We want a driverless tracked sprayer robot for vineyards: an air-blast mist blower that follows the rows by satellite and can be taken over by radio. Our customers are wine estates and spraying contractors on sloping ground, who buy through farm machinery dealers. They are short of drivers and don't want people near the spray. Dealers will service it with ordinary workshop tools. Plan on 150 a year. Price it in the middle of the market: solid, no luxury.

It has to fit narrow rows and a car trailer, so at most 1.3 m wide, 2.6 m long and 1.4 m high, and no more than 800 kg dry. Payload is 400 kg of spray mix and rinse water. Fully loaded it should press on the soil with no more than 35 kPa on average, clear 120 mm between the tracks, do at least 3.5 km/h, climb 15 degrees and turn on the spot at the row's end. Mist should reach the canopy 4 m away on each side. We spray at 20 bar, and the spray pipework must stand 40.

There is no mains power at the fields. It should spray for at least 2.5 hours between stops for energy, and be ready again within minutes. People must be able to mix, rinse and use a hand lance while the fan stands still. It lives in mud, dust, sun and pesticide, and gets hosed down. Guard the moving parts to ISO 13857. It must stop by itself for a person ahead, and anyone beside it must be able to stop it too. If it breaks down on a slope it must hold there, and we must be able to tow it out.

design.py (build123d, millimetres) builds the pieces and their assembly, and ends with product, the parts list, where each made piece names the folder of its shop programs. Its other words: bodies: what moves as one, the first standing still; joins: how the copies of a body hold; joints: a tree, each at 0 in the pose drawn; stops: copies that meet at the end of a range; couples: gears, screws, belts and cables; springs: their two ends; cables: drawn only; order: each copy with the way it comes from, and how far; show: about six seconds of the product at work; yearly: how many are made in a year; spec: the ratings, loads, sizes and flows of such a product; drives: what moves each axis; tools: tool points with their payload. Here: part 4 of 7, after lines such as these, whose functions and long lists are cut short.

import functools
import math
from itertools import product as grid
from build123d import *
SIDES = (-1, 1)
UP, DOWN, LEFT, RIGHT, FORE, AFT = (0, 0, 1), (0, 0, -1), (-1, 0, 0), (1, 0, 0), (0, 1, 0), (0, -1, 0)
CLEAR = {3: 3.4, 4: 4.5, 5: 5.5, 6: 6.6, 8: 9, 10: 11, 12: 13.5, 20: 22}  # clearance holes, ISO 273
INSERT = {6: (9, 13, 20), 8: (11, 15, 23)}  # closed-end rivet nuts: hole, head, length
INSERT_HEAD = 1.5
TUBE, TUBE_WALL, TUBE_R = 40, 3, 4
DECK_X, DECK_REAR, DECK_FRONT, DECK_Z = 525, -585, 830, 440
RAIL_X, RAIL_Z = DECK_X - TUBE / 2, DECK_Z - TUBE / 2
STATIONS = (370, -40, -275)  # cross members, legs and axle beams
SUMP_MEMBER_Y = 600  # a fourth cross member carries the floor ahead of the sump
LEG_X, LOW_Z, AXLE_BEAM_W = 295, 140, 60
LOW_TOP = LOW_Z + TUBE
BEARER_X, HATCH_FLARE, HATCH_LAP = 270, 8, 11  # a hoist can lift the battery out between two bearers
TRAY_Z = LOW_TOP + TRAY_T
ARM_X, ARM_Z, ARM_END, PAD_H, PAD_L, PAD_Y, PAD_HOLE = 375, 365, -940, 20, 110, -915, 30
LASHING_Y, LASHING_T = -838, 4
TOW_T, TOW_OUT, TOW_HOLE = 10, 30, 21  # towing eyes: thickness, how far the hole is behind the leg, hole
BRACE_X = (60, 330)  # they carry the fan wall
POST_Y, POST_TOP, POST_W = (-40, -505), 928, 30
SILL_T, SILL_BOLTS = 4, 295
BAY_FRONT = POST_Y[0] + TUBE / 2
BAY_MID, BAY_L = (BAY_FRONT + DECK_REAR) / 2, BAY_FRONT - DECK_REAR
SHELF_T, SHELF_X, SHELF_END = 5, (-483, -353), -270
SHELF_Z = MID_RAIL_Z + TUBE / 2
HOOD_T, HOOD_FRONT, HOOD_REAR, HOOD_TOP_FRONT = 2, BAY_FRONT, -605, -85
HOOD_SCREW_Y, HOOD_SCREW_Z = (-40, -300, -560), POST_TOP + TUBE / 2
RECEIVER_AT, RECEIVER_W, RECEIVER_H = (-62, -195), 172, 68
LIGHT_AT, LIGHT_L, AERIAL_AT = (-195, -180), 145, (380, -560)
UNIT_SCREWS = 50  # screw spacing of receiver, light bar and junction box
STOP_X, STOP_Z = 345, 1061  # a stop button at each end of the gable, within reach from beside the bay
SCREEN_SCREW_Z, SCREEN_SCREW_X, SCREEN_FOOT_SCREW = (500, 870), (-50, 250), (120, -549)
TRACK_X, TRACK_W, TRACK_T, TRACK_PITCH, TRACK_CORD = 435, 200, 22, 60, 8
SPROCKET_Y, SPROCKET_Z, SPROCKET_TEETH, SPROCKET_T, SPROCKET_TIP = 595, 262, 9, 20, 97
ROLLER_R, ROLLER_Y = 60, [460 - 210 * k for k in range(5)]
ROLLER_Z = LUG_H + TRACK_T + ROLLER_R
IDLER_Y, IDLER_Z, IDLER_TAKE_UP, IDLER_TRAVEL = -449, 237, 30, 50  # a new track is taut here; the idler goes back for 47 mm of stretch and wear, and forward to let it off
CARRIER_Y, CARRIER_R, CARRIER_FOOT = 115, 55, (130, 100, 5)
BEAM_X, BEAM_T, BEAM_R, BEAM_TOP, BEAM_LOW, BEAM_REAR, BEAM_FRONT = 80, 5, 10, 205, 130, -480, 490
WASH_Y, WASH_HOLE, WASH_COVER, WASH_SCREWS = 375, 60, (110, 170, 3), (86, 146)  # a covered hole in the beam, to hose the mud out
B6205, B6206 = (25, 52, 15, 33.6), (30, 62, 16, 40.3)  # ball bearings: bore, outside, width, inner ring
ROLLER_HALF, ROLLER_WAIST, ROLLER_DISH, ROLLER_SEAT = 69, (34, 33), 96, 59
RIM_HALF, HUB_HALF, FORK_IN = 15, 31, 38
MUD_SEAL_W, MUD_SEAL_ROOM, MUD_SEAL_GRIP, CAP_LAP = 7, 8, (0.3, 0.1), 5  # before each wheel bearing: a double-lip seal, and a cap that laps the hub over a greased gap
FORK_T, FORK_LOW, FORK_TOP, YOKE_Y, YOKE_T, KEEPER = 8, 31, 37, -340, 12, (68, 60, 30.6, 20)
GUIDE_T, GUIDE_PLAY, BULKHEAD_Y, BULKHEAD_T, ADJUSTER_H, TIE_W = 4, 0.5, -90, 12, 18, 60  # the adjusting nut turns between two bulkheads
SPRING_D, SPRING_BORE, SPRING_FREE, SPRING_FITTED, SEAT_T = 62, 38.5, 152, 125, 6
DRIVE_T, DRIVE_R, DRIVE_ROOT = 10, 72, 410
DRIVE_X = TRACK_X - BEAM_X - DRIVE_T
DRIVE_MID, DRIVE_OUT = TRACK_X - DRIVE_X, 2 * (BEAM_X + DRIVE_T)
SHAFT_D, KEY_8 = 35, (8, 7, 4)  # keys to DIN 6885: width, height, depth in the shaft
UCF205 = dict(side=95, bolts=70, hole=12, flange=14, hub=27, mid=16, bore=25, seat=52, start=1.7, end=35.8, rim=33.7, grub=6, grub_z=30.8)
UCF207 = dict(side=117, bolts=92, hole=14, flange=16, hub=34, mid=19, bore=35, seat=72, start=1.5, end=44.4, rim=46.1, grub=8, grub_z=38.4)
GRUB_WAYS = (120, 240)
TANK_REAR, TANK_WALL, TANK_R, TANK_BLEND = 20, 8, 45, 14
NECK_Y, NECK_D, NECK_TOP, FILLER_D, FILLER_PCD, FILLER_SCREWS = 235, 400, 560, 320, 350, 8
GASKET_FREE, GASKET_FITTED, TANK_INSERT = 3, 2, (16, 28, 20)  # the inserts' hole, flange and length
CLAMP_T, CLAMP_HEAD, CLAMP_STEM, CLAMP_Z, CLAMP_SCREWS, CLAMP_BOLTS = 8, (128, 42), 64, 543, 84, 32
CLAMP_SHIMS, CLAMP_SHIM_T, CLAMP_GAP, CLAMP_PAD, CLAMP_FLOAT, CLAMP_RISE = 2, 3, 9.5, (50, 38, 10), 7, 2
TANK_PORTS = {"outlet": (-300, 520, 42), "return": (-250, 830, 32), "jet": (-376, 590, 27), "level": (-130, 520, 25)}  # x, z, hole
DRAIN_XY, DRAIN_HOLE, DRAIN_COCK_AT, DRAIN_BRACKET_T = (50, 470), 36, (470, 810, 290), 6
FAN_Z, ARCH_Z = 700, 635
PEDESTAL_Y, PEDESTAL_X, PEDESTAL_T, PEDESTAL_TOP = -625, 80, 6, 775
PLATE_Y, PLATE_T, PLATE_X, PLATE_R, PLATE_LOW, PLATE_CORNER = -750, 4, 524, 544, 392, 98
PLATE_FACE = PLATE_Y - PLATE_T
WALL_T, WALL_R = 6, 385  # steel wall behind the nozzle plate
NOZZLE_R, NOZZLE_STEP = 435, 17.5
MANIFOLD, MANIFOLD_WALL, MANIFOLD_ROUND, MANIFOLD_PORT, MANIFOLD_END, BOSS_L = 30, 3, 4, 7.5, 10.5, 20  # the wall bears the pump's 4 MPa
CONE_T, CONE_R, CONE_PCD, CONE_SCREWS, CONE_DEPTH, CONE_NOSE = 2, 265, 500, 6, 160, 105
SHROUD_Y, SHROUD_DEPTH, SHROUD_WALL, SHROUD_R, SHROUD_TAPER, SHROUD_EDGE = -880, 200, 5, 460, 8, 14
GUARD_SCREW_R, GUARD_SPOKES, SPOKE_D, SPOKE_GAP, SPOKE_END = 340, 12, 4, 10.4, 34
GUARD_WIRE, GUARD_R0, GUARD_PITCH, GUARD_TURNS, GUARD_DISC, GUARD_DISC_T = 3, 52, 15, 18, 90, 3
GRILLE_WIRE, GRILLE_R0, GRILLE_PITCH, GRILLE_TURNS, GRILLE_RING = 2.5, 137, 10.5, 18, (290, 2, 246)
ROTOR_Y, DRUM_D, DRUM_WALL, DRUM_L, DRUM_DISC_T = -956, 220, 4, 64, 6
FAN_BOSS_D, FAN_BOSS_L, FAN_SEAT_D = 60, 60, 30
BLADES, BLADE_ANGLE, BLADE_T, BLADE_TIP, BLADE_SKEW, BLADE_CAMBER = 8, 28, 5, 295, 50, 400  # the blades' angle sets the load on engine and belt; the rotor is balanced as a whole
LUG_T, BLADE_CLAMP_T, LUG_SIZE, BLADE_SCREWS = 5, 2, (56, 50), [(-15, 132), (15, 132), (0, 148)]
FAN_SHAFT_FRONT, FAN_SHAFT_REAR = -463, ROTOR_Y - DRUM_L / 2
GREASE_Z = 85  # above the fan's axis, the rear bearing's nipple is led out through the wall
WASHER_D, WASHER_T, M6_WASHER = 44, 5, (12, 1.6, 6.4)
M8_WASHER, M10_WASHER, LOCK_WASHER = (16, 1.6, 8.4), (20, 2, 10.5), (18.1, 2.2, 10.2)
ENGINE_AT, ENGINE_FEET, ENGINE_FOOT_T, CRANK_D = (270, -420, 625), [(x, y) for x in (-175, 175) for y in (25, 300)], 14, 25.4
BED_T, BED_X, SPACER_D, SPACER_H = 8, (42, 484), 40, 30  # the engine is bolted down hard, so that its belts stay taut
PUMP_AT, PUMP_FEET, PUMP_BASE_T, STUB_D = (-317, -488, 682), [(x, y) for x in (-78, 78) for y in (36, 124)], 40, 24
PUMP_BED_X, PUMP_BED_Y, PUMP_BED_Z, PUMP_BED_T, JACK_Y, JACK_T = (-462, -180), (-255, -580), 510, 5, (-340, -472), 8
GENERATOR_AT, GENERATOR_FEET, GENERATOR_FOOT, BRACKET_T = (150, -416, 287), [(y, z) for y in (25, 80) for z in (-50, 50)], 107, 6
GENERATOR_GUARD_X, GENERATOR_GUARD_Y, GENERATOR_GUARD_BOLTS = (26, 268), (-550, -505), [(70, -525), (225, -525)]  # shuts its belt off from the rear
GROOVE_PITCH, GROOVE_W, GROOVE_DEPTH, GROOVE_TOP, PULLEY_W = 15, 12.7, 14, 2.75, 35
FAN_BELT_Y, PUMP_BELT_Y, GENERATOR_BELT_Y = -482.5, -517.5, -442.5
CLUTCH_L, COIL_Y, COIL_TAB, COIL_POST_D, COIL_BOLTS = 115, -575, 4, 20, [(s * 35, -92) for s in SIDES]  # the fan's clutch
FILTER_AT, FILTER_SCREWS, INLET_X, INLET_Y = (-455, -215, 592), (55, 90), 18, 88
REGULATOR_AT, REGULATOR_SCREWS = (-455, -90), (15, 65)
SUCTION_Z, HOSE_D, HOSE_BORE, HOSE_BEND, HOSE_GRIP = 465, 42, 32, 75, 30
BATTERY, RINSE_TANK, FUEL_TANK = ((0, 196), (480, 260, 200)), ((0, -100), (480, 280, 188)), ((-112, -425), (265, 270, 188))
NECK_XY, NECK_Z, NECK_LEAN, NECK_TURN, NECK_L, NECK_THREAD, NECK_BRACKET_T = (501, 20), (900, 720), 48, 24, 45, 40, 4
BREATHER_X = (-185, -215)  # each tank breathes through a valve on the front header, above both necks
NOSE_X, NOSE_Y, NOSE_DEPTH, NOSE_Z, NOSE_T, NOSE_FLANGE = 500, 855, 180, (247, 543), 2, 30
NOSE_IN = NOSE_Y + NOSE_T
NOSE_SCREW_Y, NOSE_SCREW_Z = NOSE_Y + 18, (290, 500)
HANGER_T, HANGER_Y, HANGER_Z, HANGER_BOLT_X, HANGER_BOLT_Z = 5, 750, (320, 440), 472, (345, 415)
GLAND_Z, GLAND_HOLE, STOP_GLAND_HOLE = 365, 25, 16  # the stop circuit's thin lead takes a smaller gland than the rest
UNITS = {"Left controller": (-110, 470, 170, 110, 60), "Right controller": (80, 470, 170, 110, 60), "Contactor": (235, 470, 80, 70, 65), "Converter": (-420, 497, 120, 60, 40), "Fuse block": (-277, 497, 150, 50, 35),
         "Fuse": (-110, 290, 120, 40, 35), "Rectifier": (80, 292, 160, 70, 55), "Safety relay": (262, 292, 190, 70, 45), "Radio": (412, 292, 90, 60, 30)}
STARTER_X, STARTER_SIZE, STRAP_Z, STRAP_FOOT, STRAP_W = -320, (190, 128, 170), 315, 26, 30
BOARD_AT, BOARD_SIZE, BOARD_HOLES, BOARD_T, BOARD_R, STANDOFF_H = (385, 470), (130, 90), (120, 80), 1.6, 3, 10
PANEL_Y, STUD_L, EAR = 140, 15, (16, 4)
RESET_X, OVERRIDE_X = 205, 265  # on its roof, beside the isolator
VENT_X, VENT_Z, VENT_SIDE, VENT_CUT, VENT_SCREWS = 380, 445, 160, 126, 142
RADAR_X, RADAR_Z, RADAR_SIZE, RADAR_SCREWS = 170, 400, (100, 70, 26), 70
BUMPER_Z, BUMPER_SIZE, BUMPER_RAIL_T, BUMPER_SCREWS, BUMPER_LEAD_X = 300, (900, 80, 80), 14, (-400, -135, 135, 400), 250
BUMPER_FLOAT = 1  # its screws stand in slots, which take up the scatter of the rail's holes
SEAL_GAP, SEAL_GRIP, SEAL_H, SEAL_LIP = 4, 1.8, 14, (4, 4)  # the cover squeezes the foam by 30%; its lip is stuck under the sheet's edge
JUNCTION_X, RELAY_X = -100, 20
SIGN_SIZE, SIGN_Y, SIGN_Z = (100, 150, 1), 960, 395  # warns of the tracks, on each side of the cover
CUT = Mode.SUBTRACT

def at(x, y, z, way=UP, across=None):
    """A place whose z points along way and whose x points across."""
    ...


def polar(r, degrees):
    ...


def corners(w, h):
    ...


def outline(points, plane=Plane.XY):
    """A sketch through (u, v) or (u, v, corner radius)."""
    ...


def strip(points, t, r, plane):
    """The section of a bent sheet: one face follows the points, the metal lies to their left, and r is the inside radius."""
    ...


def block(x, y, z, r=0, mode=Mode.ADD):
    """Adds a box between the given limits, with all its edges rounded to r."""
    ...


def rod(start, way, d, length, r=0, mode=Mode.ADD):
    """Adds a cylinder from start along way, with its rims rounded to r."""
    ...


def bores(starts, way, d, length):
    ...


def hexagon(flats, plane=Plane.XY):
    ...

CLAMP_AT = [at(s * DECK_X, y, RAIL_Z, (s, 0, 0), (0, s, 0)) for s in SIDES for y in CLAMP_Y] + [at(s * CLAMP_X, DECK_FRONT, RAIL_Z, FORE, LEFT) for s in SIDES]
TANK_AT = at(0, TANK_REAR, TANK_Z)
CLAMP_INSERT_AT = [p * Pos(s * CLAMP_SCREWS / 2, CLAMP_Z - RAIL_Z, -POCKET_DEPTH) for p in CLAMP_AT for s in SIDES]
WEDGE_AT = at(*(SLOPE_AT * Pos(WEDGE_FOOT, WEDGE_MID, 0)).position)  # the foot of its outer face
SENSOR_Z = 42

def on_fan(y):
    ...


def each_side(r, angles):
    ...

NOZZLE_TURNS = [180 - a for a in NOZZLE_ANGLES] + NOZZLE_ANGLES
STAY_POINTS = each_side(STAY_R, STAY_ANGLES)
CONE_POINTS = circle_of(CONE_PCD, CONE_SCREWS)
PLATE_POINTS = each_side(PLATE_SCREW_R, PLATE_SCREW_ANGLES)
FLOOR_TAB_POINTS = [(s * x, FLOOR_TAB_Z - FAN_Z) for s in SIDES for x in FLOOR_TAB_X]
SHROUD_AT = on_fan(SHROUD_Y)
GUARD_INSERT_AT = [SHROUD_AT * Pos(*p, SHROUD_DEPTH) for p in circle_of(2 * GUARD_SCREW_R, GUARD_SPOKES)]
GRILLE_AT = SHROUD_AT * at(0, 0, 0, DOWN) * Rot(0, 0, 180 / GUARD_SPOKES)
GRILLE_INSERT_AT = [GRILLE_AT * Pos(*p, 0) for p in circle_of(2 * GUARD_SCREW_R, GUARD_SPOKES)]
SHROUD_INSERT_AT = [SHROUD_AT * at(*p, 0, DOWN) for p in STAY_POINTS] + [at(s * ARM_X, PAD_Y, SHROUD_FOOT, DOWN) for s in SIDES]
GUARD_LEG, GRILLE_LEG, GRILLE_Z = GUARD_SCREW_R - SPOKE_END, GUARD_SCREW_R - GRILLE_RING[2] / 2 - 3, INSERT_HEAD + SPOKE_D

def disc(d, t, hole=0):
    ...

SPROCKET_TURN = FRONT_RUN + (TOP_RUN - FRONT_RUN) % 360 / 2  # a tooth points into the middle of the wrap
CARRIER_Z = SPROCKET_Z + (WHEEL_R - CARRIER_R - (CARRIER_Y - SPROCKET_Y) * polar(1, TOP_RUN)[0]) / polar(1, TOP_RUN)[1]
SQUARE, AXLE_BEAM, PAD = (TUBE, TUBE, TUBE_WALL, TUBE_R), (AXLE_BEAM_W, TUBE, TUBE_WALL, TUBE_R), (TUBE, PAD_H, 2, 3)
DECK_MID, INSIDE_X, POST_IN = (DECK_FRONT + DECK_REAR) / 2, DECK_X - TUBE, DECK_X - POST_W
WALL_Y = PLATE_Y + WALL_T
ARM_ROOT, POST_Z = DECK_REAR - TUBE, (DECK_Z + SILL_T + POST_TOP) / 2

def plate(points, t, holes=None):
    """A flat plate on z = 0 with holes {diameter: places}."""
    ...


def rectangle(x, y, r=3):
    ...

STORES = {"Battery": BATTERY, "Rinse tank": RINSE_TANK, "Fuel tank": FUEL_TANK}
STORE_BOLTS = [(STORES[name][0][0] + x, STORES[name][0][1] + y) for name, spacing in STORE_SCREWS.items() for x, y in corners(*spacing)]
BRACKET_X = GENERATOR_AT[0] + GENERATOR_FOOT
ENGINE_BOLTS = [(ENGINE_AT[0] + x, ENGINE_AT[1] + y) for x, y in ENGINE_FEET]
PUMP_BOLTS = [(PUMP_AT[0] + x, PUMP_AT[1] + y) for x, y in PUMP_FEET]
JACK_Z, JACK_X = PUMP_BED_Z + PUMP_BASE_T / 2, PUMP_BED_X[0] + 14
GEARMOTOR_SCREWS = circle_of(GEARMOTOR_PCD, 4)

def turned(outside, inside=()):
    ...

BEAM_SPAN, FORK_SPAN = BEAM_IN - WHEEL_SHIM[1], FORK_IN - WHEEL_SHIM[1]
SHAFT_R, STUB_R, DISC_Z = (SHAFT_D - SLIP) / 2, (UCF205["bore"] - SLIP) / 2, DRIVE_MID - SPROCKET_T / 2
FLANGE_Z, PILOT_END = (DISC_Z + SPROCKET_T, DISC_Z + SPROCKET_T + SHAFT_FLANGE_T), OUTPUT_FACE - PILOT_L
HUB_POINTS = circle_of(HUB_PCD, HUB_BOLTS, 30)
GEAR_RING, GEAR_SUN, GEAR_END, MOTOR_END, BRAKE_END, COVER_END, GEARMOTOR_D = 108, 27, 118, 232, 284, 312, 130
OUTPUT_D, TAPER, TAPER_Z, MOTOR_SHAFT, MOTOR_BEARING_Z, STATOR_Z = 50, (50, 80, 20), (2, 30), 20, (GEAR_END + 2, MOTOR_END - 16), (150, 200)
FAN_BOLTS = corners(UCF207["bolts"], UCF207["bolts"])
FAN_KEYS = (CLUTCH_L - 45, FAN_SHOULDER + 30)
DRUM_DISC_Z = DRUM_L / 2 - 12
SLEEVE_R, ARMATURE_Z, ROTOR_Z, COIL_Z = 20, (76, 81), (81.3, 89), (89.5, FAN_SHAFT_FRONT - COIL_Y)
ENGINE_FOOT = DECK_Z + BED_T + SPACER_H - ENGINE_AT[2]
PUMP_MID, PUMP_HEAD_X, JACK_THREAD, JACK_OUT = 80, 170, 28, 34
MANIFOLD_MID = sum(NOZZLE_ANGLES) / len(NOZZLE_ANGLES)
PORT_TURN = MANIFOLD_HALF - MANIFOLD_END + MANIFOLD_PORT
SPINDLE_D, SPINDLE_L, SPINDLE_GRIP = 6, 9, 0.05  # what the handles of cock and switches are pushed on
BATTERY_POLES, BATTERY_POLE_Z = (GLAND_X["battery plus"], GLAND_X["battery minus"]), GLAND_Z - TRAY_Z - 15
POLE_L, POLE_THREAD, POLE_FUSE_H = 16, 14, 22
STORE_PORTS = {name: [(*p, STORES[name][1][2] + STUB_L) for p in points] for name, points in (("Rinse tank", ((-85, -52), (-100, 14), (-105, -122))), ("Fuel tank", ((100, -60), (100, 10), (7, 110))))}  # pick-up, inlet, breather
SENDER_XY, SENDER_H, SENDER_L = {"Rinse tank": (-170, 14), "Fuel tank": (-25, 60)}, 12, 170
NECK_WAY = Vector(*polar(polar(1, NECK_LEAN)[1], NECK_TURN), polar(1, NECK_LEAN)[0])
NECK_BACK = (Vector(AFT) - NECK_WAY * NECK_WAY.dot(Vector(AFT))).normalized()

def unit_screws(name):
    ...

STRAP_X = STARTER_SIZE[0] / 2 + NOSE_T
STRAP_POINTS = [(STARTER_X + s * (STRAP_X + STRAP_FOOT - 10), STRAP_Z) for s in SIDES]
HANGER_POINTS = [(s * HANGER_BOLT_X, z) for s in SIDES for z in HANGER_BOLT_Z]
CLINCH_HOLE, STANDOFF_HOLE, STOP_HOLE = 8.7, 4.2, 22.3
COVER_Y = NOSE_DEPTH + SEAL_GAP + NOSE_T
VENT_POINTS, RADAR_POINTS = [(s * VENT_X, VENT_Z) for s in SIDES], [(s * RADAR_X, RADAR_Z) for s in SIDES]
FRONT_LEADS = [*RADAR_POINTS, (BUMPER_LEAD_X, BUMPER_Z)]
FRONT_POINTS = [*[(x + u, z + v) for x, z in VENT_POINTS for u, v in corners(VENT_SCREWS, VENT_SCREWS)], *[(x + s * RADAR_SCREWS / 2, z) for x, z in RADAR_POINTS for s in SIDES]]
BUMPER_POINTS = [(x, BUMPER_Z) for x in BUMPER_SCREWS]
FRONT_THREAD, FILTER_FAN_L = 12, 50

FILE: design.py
def make_nose_cover():
    (low, top), x, gap = NOSE_Z, NOSE_X + NOSE_T, 3 * NOSE_T
    with BuildPart() as cover:
        extrude(strip([(x, 2), (x, COVER_Y), (-x, COVER_Y), (-x, 2)], NOSE_T, NOSE_T, Plane.XY.offset(low + gap - NOSE_T)), top - low - 2 * gap + 2 * NOSE_T)
        extrude(strip([(COVER_Y - 24, low - NOSE_T), (COVER_Y, low - NOSE_T), (COVER_Y, top + NOSE_T), (COVER_Y - 24, top + NOSE_T)], NOSE_T, NOSE_T, Plane.YZ), x - gap, both=True)
        for wall in ((-x, -NOSE_X), (NOSE_X, x)):  # clear of their bends, the side walls reach over the seals
            block(wall, (2, COVER_Y - gap), (low, top))
        bores([(-x, NOSE_SCREW_Y - NOSE_Y, z) for z in NOSE_SCREW_Z], RIGHT, CLEAR[6], 2 * x)
        for u, z in VENT_POINTS:
            block((u - VENT_CUT / 2, u + VENT_CUT / 2), (COVER_Y - NOSE_T, COVER_Y), (z - VENT_CUT / 2, z + VENT_CUT / 2), mode=CUT)
        for d, points in ((CLEAR[5], FRONT_POINTS), (12, FRONT_LEADS)):
            bores([(u, COVER_Y, z) for u, z in points], AFT, d, NOSE_T)
        with BuildSketch(Plane.XZ.offset(-COVER_Y)):
            with Locations(*BUMPER_POINTS):
                SlotOverall(CLEAR[5] + 2 * BUMPER_FLOAT, CLEAR[5])
        extrude(amount=NOSE_T, mode=CUT)
    return cover.part


def make_outlet_filter():
    """A louvred frame that holds a filter mat; z points out of the cover."""
    half, bore = VENT_SIDE / 2, VENT_CUT / 2 - 4
    with BuildPart() as frame:
        extrude(outline(rectangle((-half, half), (-half, half), 8)), 16)
        fillet(frame.edges().group_by(Axis.Z)[-1], 3)
        block((-bore, bore), (-bore, bore), (0, 12), mode=CUT)
        with Locations((0, 0, 14)):
            with GridLocations(0, 9, 1, 13):
                Box(2 * bore, 6, 4, mode=CUT)
        bores([(*p, 0) for p in corners(VENT_SCREWS, VENT_SCREWS)], UP, 5, FRONT_THREAD)
    return frame.part


def make_filter_fan():
    """The same frame, with a 120 mm fan behind it."""
    half = VENT_CUT / 2 - 1
    with BuildPart() as fan:
        add(make_outlet_filter())
        block((-half, half), (-half, half), (-FILTER_FAN_L, 0))
        bores([(0, 0, 0)], DOWN, 116, FILTER_FAN_L)
        rod((0, 0, -FILTER_FAN_L), UP, 46, 30)
        with Locations((0, 0, 2 - FILTER_FAN_L)):
            with PolarLocations(40, 4):
                Box(40, 6, 4)
    return fan.part


def make_radar():
    w, h, depth = RADAR_SIZE
    with BuildPart() as radar:
        extrude(outline(rectangle((-w / 2, w / 2), (-h / 2, h / 2), 8)), depth)
        fillet(radar.edges().group_by(Axis.Z)[-1], 4)
        bores([(s * RADAR_SCREWS / 2, 0, 0) for s in SIDES], UP, 5, FRONT_THREAD)
    return radar.part


def make_bumper_rail():
    w, h, _ = BUMPER_SIZE
    with BuildPart() as rail:
        block((-w / 2, w / 2), (-h / 2, h / 2), (0, BUMPER_RAIL_T))
        bores([(x, 0, 0) for x in BUMPER_SCREWS], UP, 5, FRONT_THREAD)
    return rail.part


def make_bumper():
    w, h, depth = BUMPER_SIZE
    with BuildPart() as foam:
        extrude(outline([(-h / 2, BUMPER_RAIL_T), (h / 2, BUMPER_RAIL_T), (h / 2, depth, 30), (-h / 2, depth, 30)], Plane.YZ), w / 2, both=True)
    return foam.part


def make_track_sign():
    w, h, t = SIGN_SIZE
    return plate(rectangle((-w / 2, w / 2), (-h / 2, h / 2), 5), t)


def make_nose_seal():
    """A foam edging round the pan's roof or floor; z = 0 is that sheet's outer face."""
    edge, free, (lip, lip_t) = NOSE_X - SEAL_GAP, SEAL_GAP + SEAL_GRIP, SEAL_LIP
    with BuildPart() as seal:
        block((-edge - free, edge + free), (0, NOSE_DEPTH + free), (-SEAL_H, 0))
        fillet(seal.edges().filter_by(Axis.Z).group_by(Axis.Y)[-1], NOSE_T + SEAL_GRIP)
        block((-edge, edge), (0, NOSE_DEPTH), (-SEAL_H, 0), mode=CUT)
        block((-edge, edge), (2 * NOSE_T, NOSE_DEPTH), (-NOSE_T - lip_t, -NOSE_T))
        block((lip - edge, edge - lip), (0, NOSE_DEPTH - lip), (-SEAL_H, 0), mode=CUT)
        block((-edge - free, edge + free), (0, NOSE_FLANGE), (-SEAL_H, -3 * NOSE_T), mode=CUT)
    return seal.part


def make_battery_strap():
    x, depth, foot = STRAP_X, STARTER_SIZE[1], STRAP_X + STRAP_FOOT
    with BuildPart() as strap:
        extrude(strip([(-foot, 0), (NOSE_T - x, 0), (NOSE_T - x, depth), (x - NOSE_T, depth), (x - NOSE_T, 0), (foot, 0)], NOSE_T, NOSE_T, Plane.XY), STRAP_W / 2, both=True)
        bores([(u - STARTER_X, 0, 0) for u, _ in STRAP_POINTS], FORE, CLEAR[6], NOSE_T)
    return strap.part


STARTER_POLES = (-60, 60)


def make_starter_battery():
    w, d, h = STARTER_SIZE
    with BuildPart() as battery:
        block((-w / 2, w / 2), (0, d), (0, h), r=4)
        ledge = STRAP_Z - STRAP_W / 2 - NOSE_Z[0] - NOSE_T
        block((10 - w / 2, w / 2 - 10), (d, d + 4), (ledge - 10, ledge))  # the strap holds it down by this ledge
        for x in STARTER_POLES:
            rod((x, d - 30, h), UP, 17, POLE_L)
        bores([(STARTER_POLES[0], d - 30, h + POLE_L)], DOWN, 8, POLE_THREAD)
    return battery.part


def wall_unit(name, terminals, fins=False):
    """A cased unit with an ear at each end; z points out of the wall, and its terminals stand along its face."""
    _, _, w, h, depth = UNITS[name]
    with BuildPart() as unit:
        block((EAR[0] - w / 2, w / 2 - EAR[0]), (-h / 2, h / 2), (0, depth - 10), r=3)
        extrude(outline(rectangle((-w / 2, w / 2), (-h / 2, h / 2), 5)), EAR[1])
        for k in range(terminals):
            rod((terminal_x(name, k, terminals), 0, depth - 10), UP, 12, 10)
        for y in (y for y in range(16, h // 2 - 3, 8) if fins):
            for s in SIDES:
                block((EAR[0] + 4 - w / 2, w / 2 - EAR[0] - 4), (s * y - 1, s * y + 1), (depth - 10, depth - 2))
        bores([(x - UNITS[name][0], 0, 0) for x, _ in unit_screws(name)], UP, CLEAR[5], EAR[1])
    return unit.part


TERMINALS = {"Left controller": 5, "Right controller": 5, "Contactor": 3, "Converter": 4, "Fuse": 2, "Rectifier": 4, "Safety relay": 11, "Radio": 3, "Fuse block": 8}


def terminal_x(name, k, count):
    return (k - (count - 1) / 2) * (UNITS[name][2] - 2 * EAR[0] - 4) / count


def make_motor_controller():
    return wall_unit("Left controller", TERMINALS["Left controller"], fins=True)


def make_contactor():
    return wall_unit("Contactor", TERMINALS["Contactor"])


def make_converter():
    return wall_unit("Converter", TERMINALS["Converter"], fins=True)


def make_fuse():
    return wall_unit("Fuse", TERMINALS["Fuse"])


def make_fuse_block():
    return wall_unit("Fuse block", TERMINALS["Fuse block"])


def make_rectifier():
    return wall_unit("Rectifier", TERMINALS["Rectifier"], fins=True)


def make_safety_relay():
    return wall_unit("Safety relay", TERMINALS["Safety relay"])


def make_radio():
    return wall_unit("Radio", TERMINALS["Radio"])


def make_control_board():
    return plate(rectangle(*[(-s / 2, s / 2) for s in BOARD_SIZE], BOARD_R), BOARD_T, {3.2: corners(*BOARD_HOLES)})


PANEL_DEPTH = 47


def make_isolator():
    """Its neck comes through the panel from behind."""
    with BuildPart() as body:
        rod((0, 0, -NOSE_T), DOWN, 56, PANEL_DEPTH - NOSE_T, r=3)
        rod((0, 0, -NOSE_T), UP, 22, NOSE_T + 11)
        rod((0, 0, 11), UP, SPINDLE_D, SPINDLE_L)
    return body.part


def make_stop_button():
    """The body of a 22 mm stop button, with its contacts behind the panel."""
    with BuildPart() as body:
        rod((0, 0, 0), UP, 30, 11, r=1)
        rod((0, 0, 0), DOWN, 22, PANEL_DEPTH)
        rod((0, 0, 11), UP, SPINDLE_D, SPINDLE_L)
    return body.part


def make_reset_button():
    with BuildPart() as button:
        rod((0, 0, 0), UP, 30, 11, r=1)
        rod((0, 0, 0), DOWN, 22, PANEL_DEPTH)
        rod((0, 0, 10), UP, 23, 4, r=1)
    return button.part


def make_override_switch():
    """A key switch that springs back."""
    with BuildPart() as switch:
        add(make_reset_button())
        block((-11, 11), (-2, 2), (13, 38), r=1.5)
    return switch.part


def make_stop_head():
    with BuildPart() as head:
        rod((0, 0, 11), UP, 18, 10)
        rod((0, 0, 20), UP, 40, 19, r=7)
        bores([(0, 0, 11)], UP, SPINDLE_D - SPINDLE_GRIP, SPINDLE_L)
    return head.part


def make_isolator_key():
    with BuildPart() as key:
        rod((0, 0, 11), UP, 20, 12)
        block((-30, 30), (-6, 6), (21, 40), r=4)
        bores([(0, 0, 11)], UP, SPINDLE_D - SPINDLE_GRIP, SPINDLE_L)
    return key.part


def ring_nut(flats, bore, height):
    with BuildPart() as nut:
        extrude(hexagon(flats), height)
        Hole(bore / 2)
    return nut.part


def make_cable_gland():
    with BuildPart() as gland:
        rod((0, 0, 0), DOWN, GLAND_HOLE, 10)
        extrude(hexagon(33), 6)
        rod((0, 0, 6), UP, 31, 24, r=5)
        bores([(0, 0, -10)], UP, 17, 40)
    return gland.part


def make_stop_gland():
    with BuildPart() as gland:
        rod((0, 0, 0), DOWN, STOP_GLAND_HOLE, 10)
        extrude(hexagon(22), 5)
        rod((0, 0, 5), UP, 20, 20, r=4)
        bores([(0, 0, -10)], UP, 10, 35)
    return gland.part


JUNCTION_SIZE = (130, 50, 60)


def make_junction_box():
    w, d, h = JUNCTION_SIZE
    with BuildPart() as box:
        block((-w / 2, w / 2), (0, -d), (-h / 2, h / 2), r=4)
        bores([(s * UNIT_SCREWS, 0, 0) for s in SIDES], AFT, 5, 14)
    return box.part


RELAY_TAB, RELAY_FOOT = 2, 58


def make_starter_relay():
    """Hangs by its tab, with its plug below; z points aft."""
    with BuildPart() as relay:
        extrude(outline(rectangle((-9, 9), (-30, 10), 4)), RELAY_TAB)
        block((-18, 18), (-RELAY_FOOT, -14), (RELAY_TAB, 34), r=3)
        bores([(0, 0, 0)], UP, CLEAR[5], RELAY_TAB)
    return relay.part


def make_receiver():
    with BuildPart() as receiver:
        with BuildSketch():
            RectangleRounded(RECEIVER_W, RECEIVER_W, 34)
        extrude(amount=RECEIVER_H, taper=4)
        with Locations((0, 0, RECEIVER_H - 330)):
            Sphere(330, rotation=(90, 0, 0), mode=Mode.INTERSECT)
        fillet(receiver.faces().filter_by(GeomType.SPHERE).edges(), 7)
        block((-52, 52), (-RECEIVER_W / 2, 8 - RECEIVER_W / 2), (0, 42), mode=CUT)
        bores([(0, s * UNIT_SCREWS, 0) for s in SIDES], UP, 5, 12)
    return receiver.part


def make_receiver_panel():
    with BuildPart() as panel:
        block((-52, 52), (4 - RECEIVER_W / 2, 8 - RECEIVER_W / 2), (0, 42))
        rod((0, 4 - RECEIVER_W / 2, 24), AFT, 16, 5)
    return panel.part


LIGHT_HALF, LIGHT_Z = 30, (8, 40)
LIGHT_SCREWS = [((x, s * LIGHT_L / 2, sum(LIGHT_Z) / 2), (0, s, 0)) for s in SIDES for x in (-16, 32)]  # of its end caps


def make_light_bar():
    with BuildPart() as light:
        block((-LIGHT_HALF, LIGHT_HALF + 12), (-LIGHT_L / 2, LIGHT_L / 2), LIGHT_Z, r=4)
        block((-12, 12), (-UNIT_SCREWS - 10, UNIT_SCREWS + 10), (0, LIGHT_Z[0]))
        bores([(0, s * UNIT_SCREWS, 0) for s in SIDES], UP, 5, 12)
        for start, way in LIGHT_SCREWS:
            bores([start], -Vector(way), 5, 14)
    return light.part


def make_light_lens():
    with BuildPart() as lens:
        block((-LIGHT_HALF - 3, -LIGHT_HALF), (7 - LIGHT_L / 2, LIGHT_L / 2 - 7), (LIGHT_Z[0] + 7, LIGHT_Z[1] - 7))
        for k in range(6):
            rod((-LIGHT_HALF - 2, 21 * (k - 2.5), sum(LIGHT_Z) / 2), LEFT, 14, 4, r=1.5)
    return lens.part


def make_aerial():
    return turned([(6, -10), (6, 0), (10, 0), (10, 8), (5, 14), (4, 52), (2, 55)])


def make_canopy_sensor():
    return turned([(9, -34), (9, 0), (12, 0), (12, 4)])


# ---------------------------------------------------------------- standard fasteners

HEXAGON = {5: (8, 3.5, 4.7), 6: (10, 4, 5.2), 8: (13, 5.3, 6.8), 10: (16, 6.4, 8.4), 12: (18, 7.5, 10.8), 20: (30, 12.5, 18)}  # flats, head, nut
ROUND_HEADS = {"ISO4762": {3: (5.5, 3), 5: (8.5, 5), 8: (13, 8), 10: (16, 10), 12: (18, 12)}, "ISO7380": {5: (9.5, 2.75), 6: (10.5, 3.3)}, "TAPPING": {3.9: (7.4, 3.2)}}


def fastener(name):
    """A screw or nut by its standard name."""
    kind, size = FASTENERS[name].split()
    d, *length = (float(v) for v in size.lstrip("M").split("x"))
    with BuildPart() as part:
        if not length:
            extrude(hexagon(HEXAGON[d][0]), HEXAGON[d][2])
            if kind == "ISO7040":
                rod((0, 0, 0), UP, 1.4 * d, 1.2 * d)  # the collar that holds its nylon ring
            Hole(d / 2)
        elif kind == "ISO4026":
            rod((0, 0, 0), DOWN, d, length[0])
        else:
            rod((0, 0, 0), DOWN, d, length[0])
            if kind == "ISO4017":
                extrude(hexagon(HEXAGON[d][0]), HEXAGON[d][1])
            else:
                across, high = ROUND_HEADS[kind][d]
                rod((0, 0, 0), UP, across, high)
                fillet(part.edges().group_by(Axis.Z)[-1], high * (0.1 if kind == "ISO4762" else 0.8))
                extrude(hexagon(0.65 * d, Plane.XY.offset(high)), -high / 2, mode=CUT)
    return part.part


def rivet_nut(d):
    hole, head, length = INSERT[d]
    return turned([(hole / 2, -length), (hole / 2, 0), (head / 2, 0), (head / 2, INSERT_HEAD)], [(0, -length), (0, 2 - length), (d / 2, 2 - length), (d / 2, INSERT_HEAD)])


def make_clinch_nut():
    return turned([(CLINCH_HOLE / 2, -0.9), (CLINCH_HOLE / 2, 0), (5.5, 0), (5.5, 4)], [(3, -0.9), (3, 4)])


def make_standoff():
    return disc(STANDOFF_HOLE, STANDOFF_H, 3)


# ---------------------------------------------------------------- where each copy stands; left before right

def flipped(places, z):
    """Both ends of each axle: z from its middle, facing outward."""
    return [p * at(0, 0, s * z, (0, 0, s)) for p in places for s in SIDES]


def on(places, points, z=0, way=UP):
    return [p * at(u, v, z, way) for p in places for u, v in points]


def lifted(places, z, way=UP):
    return on(places, [(0, 0)], z, way)


def level(points, z, way=UP):
    return on([Location()], points, z, way)


def on_nose(points, y, way):
    return [at(x, y, z, way) for x, z in points]

def key_at(shaft, z, d, key):
    return shaft * Location(Plane((d / 2 - key[2], 0, z), UP, RIGHT))


def grubs_at(bearings, unit, shaft_r):
    """Each grub screw is as long as it is thick."""
    return [p * Rot(0, 0, turn) * at(shaft_r + unit["grub"], 0, unit["grub_z"], RIGHT) for p in bearings for turn in GRUB_WAYS]


def on_tracks(y, z, way=RIGHT, shifts=(0,)):
    return [at(s * TRACK_X + x, y, z, way) for s in SIDES for x in shifts]


HERE, TOOTH_WAY, CHEEKS = [Location()], (0, *polar(1, SPROCKET_TURN)), (-FORK_IN - FORK_T, FORK_IN)
TRACK_AT = [Pos(s * TRACK_X, 0, 0) for s in SIDES]
ROLLER_AT = [at(s * TRACK_X, y, ROLLER_Z, RIGHT) for s in SIDES for y in ROLLER_Y]
IDLER_AT, CARRIER_AT = on_tracks(IDLER_Y, IDLER_Z), on_tracks(CARRIER_Y, CARRIER_Z)
SEAT_Y = YOKE_Y + YOKE_T + SPRING_FITTED
DRIVE_AT, SHAFT_AT, GEARMOTOR_AT, OUTPUT_AT = ([at(s * DRIVE_X, SPROCKET_Y, SPROCKET_Z, (s * way, 0, 0), across) for s in SIDES] for way in (1, -1) for across in (FORE, TOOTH_WAY))
STUB_BEARING_AT = lifted(DRIVE_AT, DRIVE_OUT)
SILL_AT = [at(s * DECK_X, BAY_MID, RAIL_Z, (s, 0, 0), (0, s, 0)) for s in SIDES]
RAIL_BOLT_AT = on(CLAMP_AT, [(s * CLAMP_BOLTS / 2, 0) for s in SIDES])
SILL_BOLT_AT = on(SILL_AT, [(s * SILL_BOLTS / 2, 0) for s in SIDES])
HOOD_INSERT_AT = [at(s * DECK_X, y, HOOD_SCREW_Z, (s, 0, 0)) for s in SIDES for y in HOOD_SCREW_Y]
FILLER_AT = [TANK_AT * Pos(0, NECK_Y, NECK_TOP + GASKET_FITTED)]
PORT_AT = {name: at(x, TANK_REAR, z, AFT) for name, (x, z, _) in TANK_PORTS.items()}
FAN_BEARING_AT = [at(0, PEDESTAL_Y, FAN_Z, FORE), on_fan(PLATE_Y)]
FAN_SHAFT_AT, ROTOR_AT, FACE_AT, WALL_AT = on_fan(FAN_SHAFT_FRONT), on_fan(ROTOR_Y), on_fan(PLATE_FACE), on_fan(WALL_Y)
LUG_AT = [ROTOR_AT * Rot(0, 0, 360 * k / BLADES) * Rot(0, 180 + BLADE_ANGLE, 0) for k in range(BLADES)]  # the blades' hollow side faces downstream
MANIFOLD_Y = PLATE_Y + BOSS_L + MANIFOLD / 2
MANIFOLD_AT = [on_fan(MANIFOLD_Y) * Rot(0, 0, turn) for turn in (180 - MANIFOLD_MID, MANIFOLD_MID)]
NOZZLE_AT = [FACE_AT * Rot(0, 0, turn) * Pos(NOZZLE_R, 0, 0) for turn in NOZZLE_TURNS]
LOW_PORTS, HIGH_PORTS = ([at(x, MANIFOLD_Y + MANIFOLD / 2 + BOSS_L, FAN_Z + z, FORE, LEFT) for x, z in each_side(NOZZLE_R, [MANIFOLD_MID + s * PORT_TURN])] for s in SIDES)
GUARD_Z = SHROUD_DEPTH + INSERT_HEAD + SPOKE_D
ENGINE, PUMP, GENERATOR, FILTER, NOSE = ([Pos(p)] for p in (ENGINE_AT, PUMP_AT, GENERATOR_AT, FILTER_AT, (0, NOSE_Y, 0)))
REGULATOR = [Pos(*REGULATOR_AT, SHELF_Z + SHELF_T)]
BRACKET_AT = at(BRACKET_X, *GENERATOR_AT[1:], RIGHT)
ENGINE_PULLEY_AT = at(ENGINE_AT[0], FAN_BELT_Y, ENGINE_AT[2], AFT)
PUMP_PULLEY_AT, GENERATOR_PULLEY_AT = at(PUMP_AT[0], PUMP_BELT_Y, PUMP_AT[2], AFT), at(GENERATOR_AT[0], GENERATOR_BELT_Y, GENERATOR_AT[2], AFT)
SHAFT_END_AT = [at(0, FAN_SHAFT_FRONT, FAN_Z, FORE), on_fan(FAN_SHAFT_REAR), *lifted([ENGINE_PULLEY_AT, PUMP_PULLEY_AT, GENERATOR_PULLEY_AT], PULLEY_W / 2)]
HOSE_AT = Pos(FILTER_AT[0] + INLET_X, FILTER_AT[1] + INLET_Y, SUCTION_Z + HOSE_BEND)
UNIT_AT = {name: at(x, NOSE_IN, z, FORE) for name, (x, z, *_) in UNITS.items()}
STOP_AT, ISOLATOR_AT = [at(s * STOP_X, HOOD_TOP_FRONT, STOP_Z, FORE) for s in SIDES], level([(0, NOSE_Y + PANEL_Y)], NOSE_Z[1])
CLINCH_AT = [at(s * (NOSE_X - NOSE_T), NOSE_SCREW_Y, z, (-s, 0, 0)) for s in SIDES for z in NOSE_SCREW_Z]
SENSOR_AT = WEDGE_AT * at(0, 0, SENSOR_Z, LEFT)
NECK_AT = [at(*NECK_XY, z, NECK_WAY, NECK_BACK) for z in NECK_Z]
BREATHER_AT = [at(x, POST_Y[0] - TUBE / 2, POST_TOP - TUBE / 2, AFT) for x in BREATHER_X]
SCREEN_INSERT_AT = [at(DECK_X, y, z, RIGHT) for y, z in grid(POST_Y, SCREEN_SCREW_Z)] + [at(x, POST_Y[1] - TUBE / 2, POST_TOP - TUBE / 2, AFT) for x in SCREEN_SCREW_X]
BUTTON_AT = level([(x, NOSE_Y + PANEL_Y) for x in (RESET_X, OVERRIDE_X)], NOSE_Z[1])
JUNCTION_AT = Pos(JUNCTION_X, POST_Y[0] - TUBE / 2, POST_TOP - TUBE / 2)
RELAY_AT = at(RELAY_X, POST_Y[0] - TUBE / 2, POST_TOP - TUBE / 2, AFT)
COIL_POST_AT, GUARD_BOLT_AT = on([FAN_SHAFT_AT], COIL_BOLTS, COIL_Z[1], DOWN), GUARD_INSERT_AT + GRILLE_INSERT_AT
COVER_AT, DRAIN_BRACKET_AT, NOSE_FACE = on_tracks(WASH_Y, BEAM_TOP, UP), at(*DRAIN_COCK_AT, RIGHT), NOSE_Y + COVER_Y
LASHING_AT = [at(s * (ARM_X + TUBE / 2), LASHING_Y, ARM_Z, (s, 0, 0)) for s in SIDES]
STARTER_POLE_AT = [at(STARTER_X + x, NOSE_IN + STARTER_SIZE[1] - 30, NOSE_Z[0] + NOSE_T + STARTER_SIZE[2] + POLE_L) for x in STARTER_POLES]
BATTERY_POLE_AT = [at(x, BATTERY[0][1] + BATTERY[1][1] / 2 + POLE_L, TRAY_Z + BATTERY_POLE_Z, FORE) for x in BATTERY_POLES]

AT = {
    # Chassis
    "Side rail": [at(s * RAIL_X, DECK_MID, RAIL_Z, FORE, (s, 0, 0)) for s in SIDES],
    "Front rail": [at(0, DECK_FRONT - TUBE / 2, RAIL_Z, RIGHT, FORE)],
    "Rear rail": [at(0, DECK_REAR + TUBE / 2, RAIL_Z, RIGHT, AFT)],
    "Rail sleeve": lifted(RAIL_BOLT_AT + SILL_BOLT_AT, -TUBE),
    "Cross member": [at(0, y, RAIL_Z, RIGHT) for y in (*STATIONS, SUMP_MEMBER_Y)],
    "Floor bearer": [at(s * BEARER_X, sum(STATIONS[:2]) / 2, RAIL_Z, FORE) for s in SIDES],
    "Leg": [at(s * LEG_X, y, (LOW_TOP + DECK_Z - TUBE) / 2) for y in STATIONS for s in SIDES],
    "Rear leg": [at(s * LEG_X, DECK_REAR + TUBE / 2, (LOW_Z + DECK_Z - TUBE) / 2) for s in SIDES],
    "Low rail": [at(0, DECK_REAR + TUBE / 2, LOW_Z + TUBE / 2, RIGHT)],
    "Towing eye": [at(x, DECK_REAR - TOW_OUT, LOW_Z + TUBE / 2, RIGHT) for x in (-LEG_X - TUBE / 2 - TOW_T, LEG_X + TUBE / 2)],
    "Axle beam": [at(0, y, LOW_Z + TUBE / 2, RIGHT) for y in STATIONS],
    "Axle stub": [at(s * TRACK_X, y, LOW_Z + TUBE / 2, RIGHT) for s in SIDES for y in STATIONS],
    "Arm rail": [at(s * (ARM_X + LEG_X) / 2, DECK_REAR - TUBE / 2, ARM_Z, RIGHT) for s in SIDES],
    "Fan arm": [at(s * ARM_X, (ARM_ROOT + ARM_END) / 2, ARM_Z, FORE, UP) for s in SIDES],
    "Shroud pad": [at(s * ARM_X, PAD_Y - PAD_HOLE, ARM_Z + (TUBE + PAD_H) / 2, FORE) for s in SIDES],
    "Wall brace": [at(s * x, (DECK_REAR + WALL_Y) / 2, RAIL_Z, FORE) for x in BRACE_X for s in SIDES],
    "Fan wall": [WALL_AT],
    "Pedestal": [on_fan(PEDESTAL_Y)],
    "Coil post": COIL_POST_AT,
    "Drain bracket": [DRAIN_BRACKET_AT],
    "Tank floor": [Pos(0, 0, DECK_Z)],
    "Battery hatch": [Pos(0, 0, DECK_Z)],
    "Generator bracket": [BRACKET_AT],
    "Belly tray": [Pos(0, 0, LOW_TOP)],
    "Engine bed": [Pos(0, 0, DECK_Z)],
    "Pump bed": [Pos(0, 0, DECK_Z)],
    "Jack bar": [at(JACK_X, 0, PUMP_BED_Z, RIGHT)],
    "Nose hanger": [Pos(0, 0, sum(HANGER_Z) / 2) * Rot(0, turn, 0) for turn in (180, 0)],
    "Hanger nut": on_nose(HANGER_POINTS, NOSE_Y - HANGER_T, AFT),
    "Track beam": TRACK_AT,
    "Motor arm": [at(x, SPROCKET_Y, SPROCKET_Z, RIGHT) for x in (-DRIVE_X - DRIVE_T, DRIVE_X)],
    "Bearing arm": [at(x, SPROCKET_Y, SPROCKET_Z, RIGHT) for x in (-DRIVE_X - DRIVE_OUT, DRIVE_X + DRIVE_OUT - DRIVE_T)],
    "Fork guide": TRACK_AT,
    "Bulkhead": [p for y in (BULKHEAD_T, -ADJUSTER_H - GUIDE_PLAY) for p in on_tracks(BULKHEAD_Y + y, IDLER_Z, AFT)],
    "Carrier foot": level([(s * TRACK_X, CARRIER_Y) for s in SIDES], BEAM_TOP),
    "Carrier bracket": on_tracks(CARRIER_Y, CARRIER_Z, shifts=CHEEKS),
    "Tube plug": [place for s in SIDES for place in (
        at(s * (ARM_X + TUBE / 2), DECK_REAR - TUBE / 2, ARM_Z, (s, 0, 0)), at(s * (LEG_X - TUBE / 2), DECK_REAR - TUBE / 2, ARM_Z, (-s, 0, 0)),
        at(s * ARM_X, ARM_END, ARM_Z, AFT), at(s * LEG_X, DECK_REAR + TUBE / 2, LOW_Z, DOWN),
        at(s * RAIL_X, BAY_FRONT, HOOD_SCREW_Z, FORE), at(s * RAIL_X, DECK_REAR, HOOD_SCREW_Z, AFT))],
    "Beam cover": COVER_AT,
    "Beam screw": on(COVER_AT, corners(*WASH_SCREWS), WASH_COVER[2]),
    "Lashing lug": [at(x, LASHING_Y, ARM_Z, RIGHT) for x in (-ARM_X - TUBE / 2 - LASHING_T, ARM_X + TUBE / 2)],
    "Lashing bolt": lifted(LASHING_AT, LASHING_T),
    "Lashing nut": lifted(LASHING_AT, -TUBE, DOWN),
    # Running gear
    "Roller": ROLLER_AT,
    "Roller axle": ROLLER_AT,
    "Roller inner ring": flipped(ROLLER_AT, ROLLER_SEAT - MUD_SEAL_ROOM - B6205[2]),
    "Roller outer ring": flipped(ROLLER_AT, ROLLER_SEAT - MUD_SEAL_ROOM - B6205[2]),
    "Roller seal": flipped(ROLLER_AT, ROLLER_SEAT - (MUD_SEAL_ROOM + MUD_SEAL_W) / 2),
    "Roller cap": flipped(ROLLER_AT, ROLLER_SEAT - MUD_SEAL_ROOM),
    "Roller shim": flipped(ROLLER_AT, BEAM_SPAN),
    "Roller bolt": flipped(ROLLER_AT, BEAM_X),
    "Carrier wheel": CARRIER_AT,
    "Carrier axle": CARRIER_AT,
    "Carrier inner ring": flipped(CARRIER_AT, HUB_HALF - MUD_SEAL_ROOM - B6205[2]),
    "Carrier outer ring": flipped(CARRIER_AT, HUB_HALF - MUD_SEAL_ROOM - B6205[2]),
    "Carrier seal": flipped(CARRIER_AT, HUB_HALF - (MUD_SEAL_ROOM + MUD_SEAL_W) / 2),
    "Carrier cap": flipped(CARRIER_AT, HUB_HALF - MUD_SEAL_ROOM),
    "Carrier shim": flipped(CARRIER_AT, FORK_SPAN),
    "Carrier bolt": flipped(CARRIER_AT, FORK_IN + FORK_T),
    "Idler": IDLER_AT,
    "Idler axle": IDLER_AT,
    "Idler inner ring": flipped(IDLER_AT, HUB_HALF - MUD_SEAL_ROOM - B6206[2]),
    "Idler outer ring": flipped(IDLER_AT, HUB_HALF - MUD_SEAL_ROOM - B6206[2]),
    "Idler seal": flipped(IDLER_AT, HUB_HALF - (MUD_SEAL_ROOM + MUD_SEAL_W) / 2),
    "Idler cap": flipped(IDLER_AT, HUB_HALF - MUD_SEAL_ROOM),
    "Idler shim": flipped(IDLER_AT, FORK_SPAN),
    "Idler bolt": flipped(IDLER_AT, FORK_IN + FORK_T),
    "Fork cheek": on_tracks(IDLER_Y, IDLER_Z, shifts=CHEEKS),
    "Fork yoke": on_tracks(YOKE_Y, IDLER_Z, FORE),
    "Bolt keeper": on_tracks(YOKE_Y, IDLER_Z, AFT),
    "Tension bolt": on_tracks(YOKE_Y, IDLER_Z, AFT),
    "Recoil stop": on_tracks(YOKE_Y + YOKE_T, IDLER_Z, FORE),
    "Recoil spring": on_tracks(YOKE_Y + YOKE_T, IDLER_Z, FORE),
    "Spring seat": on_tracks(SEAT_Y, IDLER_Z, FORE),
    "Preload nut": on_tracks(SEAT_Y + SEAT_T, IDLER_Z, FORE),
    "Adjusting nut": on_tracks(BULKHEAD_Y, IDLER_Z, AFT),
    "Track": TRACK_AT,
    # Track drives
    "Reducer case": GEARMOTOR_AT,
    "Reducer output": OUTPUT_AT,
    "Reducer stage": GEARMOTOR_AT,
    "Output bearing": [p * Pos(0, 0, z) for p in GEARMOTOR_AT for z in TAPER_Z],
    "Output seal": lifted(GEARMOTOR_AT, -8),
    "Motor housing": GEARMOTOR_AT,
    "Motor stator": GEARMOTOR_AT,
    "Motor rotor": GEARMOTOR_AT,
    "Motor bearing": [p * Pos(0, 0, z) for p in GEARMOTOR_AT for z in MOTOR_BEARING_Z],
    "Brake body": GEARMOTOR_AT,
    "Brake lever": GEARMOTOR_AT,
    "Brake disc": GEARMOTOR_AT,
    "Encoder ring": lifted(GEARMOTOR_AT, BRAKE_END + 2),
    "Encoder reader": GEARMOTOR_AT,
    "Motor cover": GEARMOTOR_AT,
    "Gearmotor screw": on(DRIVE_AT, GEARMOTOR_SCREWS, DRIVE_T),
    "Drive shaft": SHAFT_AT,
    "Sprocket hub": SHAFT_AT,
    "Sprocket": lifted(SHAFT_AT, DISC_Z),
    "Sprocket bolt": on(SHAFT_AT, HUB_POINTS, FLANGE_Z[1]),
    "Stub bearing housing": STUB_BEARING_AT,
    "Stub bearing ring": STUB_BEARING_AT,
    "Stub bearing grub": grubs_at(STUB_BEARING_AT, UCF205, STUB_R),
    "Stub bearing bolt": on(STUB_BEARING_AT, corners(UCF205["bolts"], UCF205["bolts"]), UCF205["flange"]),
    # Fan
    "Fan bearing housing": FAN_BEARING_AT,
    "Fan bearing ring": FAN_BEARING_AT,
    "Fan bearing grub": grubs_at(FAN_BEARING_AT, UCF207, SHAFT_R),
    "Fan bearing bolt": on(FAN_BEARING_AT, FAN_BOLTS, UCF207["flange"]),
    "Fan bearing nut": on(FAN_BEARING_AT, FAN_BOLTS, -WALL_T, DOWN),
    "Grease point": on([WALL_AT], [(0, GREASE_Z)], 0, DOWN),
    "Fan shaft": [FAN_SHAFT_AT],
    "Pulley key": [key_at(FAN_SHAFT_AT, FAN_KEYS[0], FAN_SEAT_D, KEY_8)],
    "Rotor key": [key_at(FAN_SHAFT_AT, FAN_KEYS[1], FAN_SEAT_D, KEY_8)],
    "Fan boss": lifted([ROTOR_AT], DRUM_L / 2 - FAN_BOSS_L),
    "Drum disc": lifted([ROTOR_AT], DRUM_DISC_Z),
    "Fan drum": [ROTOR_AT],
    "Blade lug": LUG_AT,
    "Fan blade": lifted(LUG_AT, LUG_T / 2),
    "Blade clamp": lifted(LUG_AT, LUG_T / 2 + BLADE_T),
    "Blade screw": on(LUG_AT, BLADE_SCREWS, LUG_T / 2 + BLADE_T + BLADE_CLAMP_T),
    "Blade nut": on(LUG_AT, BLADE_SCREWS, -LUG_T / 2, DOWN),
    "End washer": SHAFT_END_AT,
    "End lock": lifted(SHAFT_END_AT, WASHER_T),
    "End bolt": lifted(SHAFT_END_AT, WASHER_T + LOCK_WASHER[1]),
    "Nozzle plate": [on_fan(PLATE_Y)],
    "Plate screw": on([FACE_AT], PLATE_POINTS),
    "Air cone": [at(0, PLATE_FACE - CONE_DEPTH + CONE_T, FAN_Z, FORE)],
    "Cone screw": on([FACE_AT], CONE_POINTS, CONE_T),
    "Outlet floor": [FACE_AT],
    "Floor screw": on([FACE_AT], FLOOR_TAB_POINTS, HOOD_T),
    "Shroud": [SHROUD_AT],
    "Shroud insert": SHROUD_INSERT_AT,
    "Shroud stay": on([FACE_AT], STAY_POINTS),
    "Stay bolt": on([WALL_AT], STAY_POINTS, 0, DOWN),
    "Pad bolt": level([(s * ARM_X, PAD_Y) for s in SIDES], ARM_Z + TUBE / 2 + PAD_H - PAD[2], DOWN),
    "Guard insert": GUARD_BOLT_AT,
    "Guard spoke": [SHROUD_AT * Rot(0, 0, 360 * k / GUARD_SPOKES) * Pos(GUARD_SCREW_R, 0, GUARD_Z - SPOKE_D / 2) for k in range(GUARD_SPOKES)],
    "Guard coil": lifted([SHROUD_AT], GUARD_Z + GUARD_WIRE / 2),
    "Guard disc": lifted([SHROUD_AT], GUARD_Z),
    "Grille spoke": [GRILLE_AT * Rot(0, 0, 360 * k / GUARD_SPOKES) * Pos(GUARD_SCREW_R, 0, GRILLE_Z - SPOKE_D / 2) for k in range(GUARD_SPOKES)],
    "Grille coil": lifted([GRILLE_AT], GRILLE_Z + GRILLE_WIRE / 2),
    "Grille ring": lifted([GRILLE_AT], INSERT_HEAD - GRILLE_RING[1]),
    "Guard washer": lifted(GUARD_BOLT_AT, INSERT_HEAD + SPOKE_D),
    "Guard screw": lifted(GUARD_BOLT_AT, INSERT_HEAD + SPOKE_D + M6_WASHER[1]),
    # Engine, pump, generator and belts
    "Engine spacer": level(ENGINE_BOLTS, DECK_Z + BED_T),
    "Engine block": ENGINE,
    "Engine cowl": ENGINE,
    "Air cleaner": ENGINE,
    "Silencer": ENGINE,
    "Starter motor": ENGINE,
    "Throttle actuator": ENGINE,
    "Stop solenoid": ENGINE,
    "Crankshaft": ENGINE,
    "Engine bolt": level(ENGINE_BOLTS, ENGINE_AT[2] + ENGINE_FOOT + ENGINE_FOOT_T),
    "Engine washer": level(ENGINE_BOLTS, DECK_Z, DOWN),
    "Engine nut": level(ENGINE_BOLTS, DECK_Z - M10_WASHER[1], DOWN),
    "Crank pulley": [at(ENGINE_AT[0], GENERATOR_BELT_Y, ENGINE_AT[2], AFT)],
    "Engine pulley": [ENGINE_PULLEY_AT],
    "Clutch rotor": [FAN_SHAFT_AT],
    "Clutch coil": [FAN_SHAFT_AT],
    "Coil bolt": lifted(COIL_POST_AT, COIL_TAB),
    "Fan pulley": [FAN_SHAFT_AT],
    "Pump drive pulley": [FAN_SHAFT_AT],
    "Pump pulley": [PUMP_PULLEY_AT],
    "Generator pulley": [GENERATOR_PULLEY_AT],
    "Fan belt": [at(0, FAN_BELT_Y, 0, AFT)],
    "Pump belt": [at(0, PUMP_BELT_Y, 0, AFT)],
    "Generator belt": [at(0, GENERATOR_BELT_Y, 0, AFT)],
    "Pump body": PUMP,
    "Pump head": PUMP,
    "Pump crank": PUMP,
    "Pump bolt": level(PUMP_BOLTS, PUMP_BED_Z + PUMP_BASE_T),
    "Pump washer": level(PUMP_BOLTS, PUMP_BED_Z - PUMP_BED_T, DOWN),
    "Pump nut": level(PUMP_BOLTS, PUMP_BED_Z - PUMP_BED_T - M10_WASHER[1], DOWN),
    "Jack bolt": [at(JACK_X - JACK_OUT, y, JACK_Z, LEFT) for y in JACK_Y],
    "Jack nut": [at(JACK_X, y, JACK_Z, LEFT) for y in JACK_Y],
    "Generator stator": GENERATOR,
    "Generator rotor": GENERATOR,
    "Generator washer": on([BRACKET_AT], GENERATOR_FEET, BRACKET_T),
    "Generator bolt": on([BRACKET_AT], GENERATOR_FEET, BRACKET_T + M8_WASHER[1]),
    "Generator guard": [Pos(0, 0, TRAY_Z)],
    "Guard nut": level(GENERATOR_GUARD_BOLTS, TRAY_Z + HOOD_T),
    "Guard bolt": level(GENERATOR_GUARD_BOLTS, LOW_TOP, DOWN),
    **{name: [Pos(*middle, TRAY_Z)] for name, (middle, _) in STORES.items()},
    "Fuel inlet": [Pos(*FUEL_TANK[0], TRAY_Z) * Pos(STORE_PORTS["Fuel tank"][1])],

    "Level sender": [Pos(*STORES[name][0], TRAY_Z) * Pos(*p, STORES[name][1][2]) for name, p in SENDER_XY.items()],
    "Pole fuse": [BATTERY_POLE_AT[0], STARTER_POLE_AT[0]],
    "Store bolt": level(STORE_BOLTS, LOW_TOP, DOWN),
    # Tank and liquid side
    "Tank": [TANK_AT],
    "Tank insert": CLAMP_INSERT_AT,
    "Clamp shim": [p for k in range(CLAMP_SHIMS) for p in lifted(CLAMP_AT, k * CLAMP_SHIM_T)],
    "Tank clamp": lifted(CLAMP_AT, CLAMP_SHIMS * CLAMP_SHIM_T),
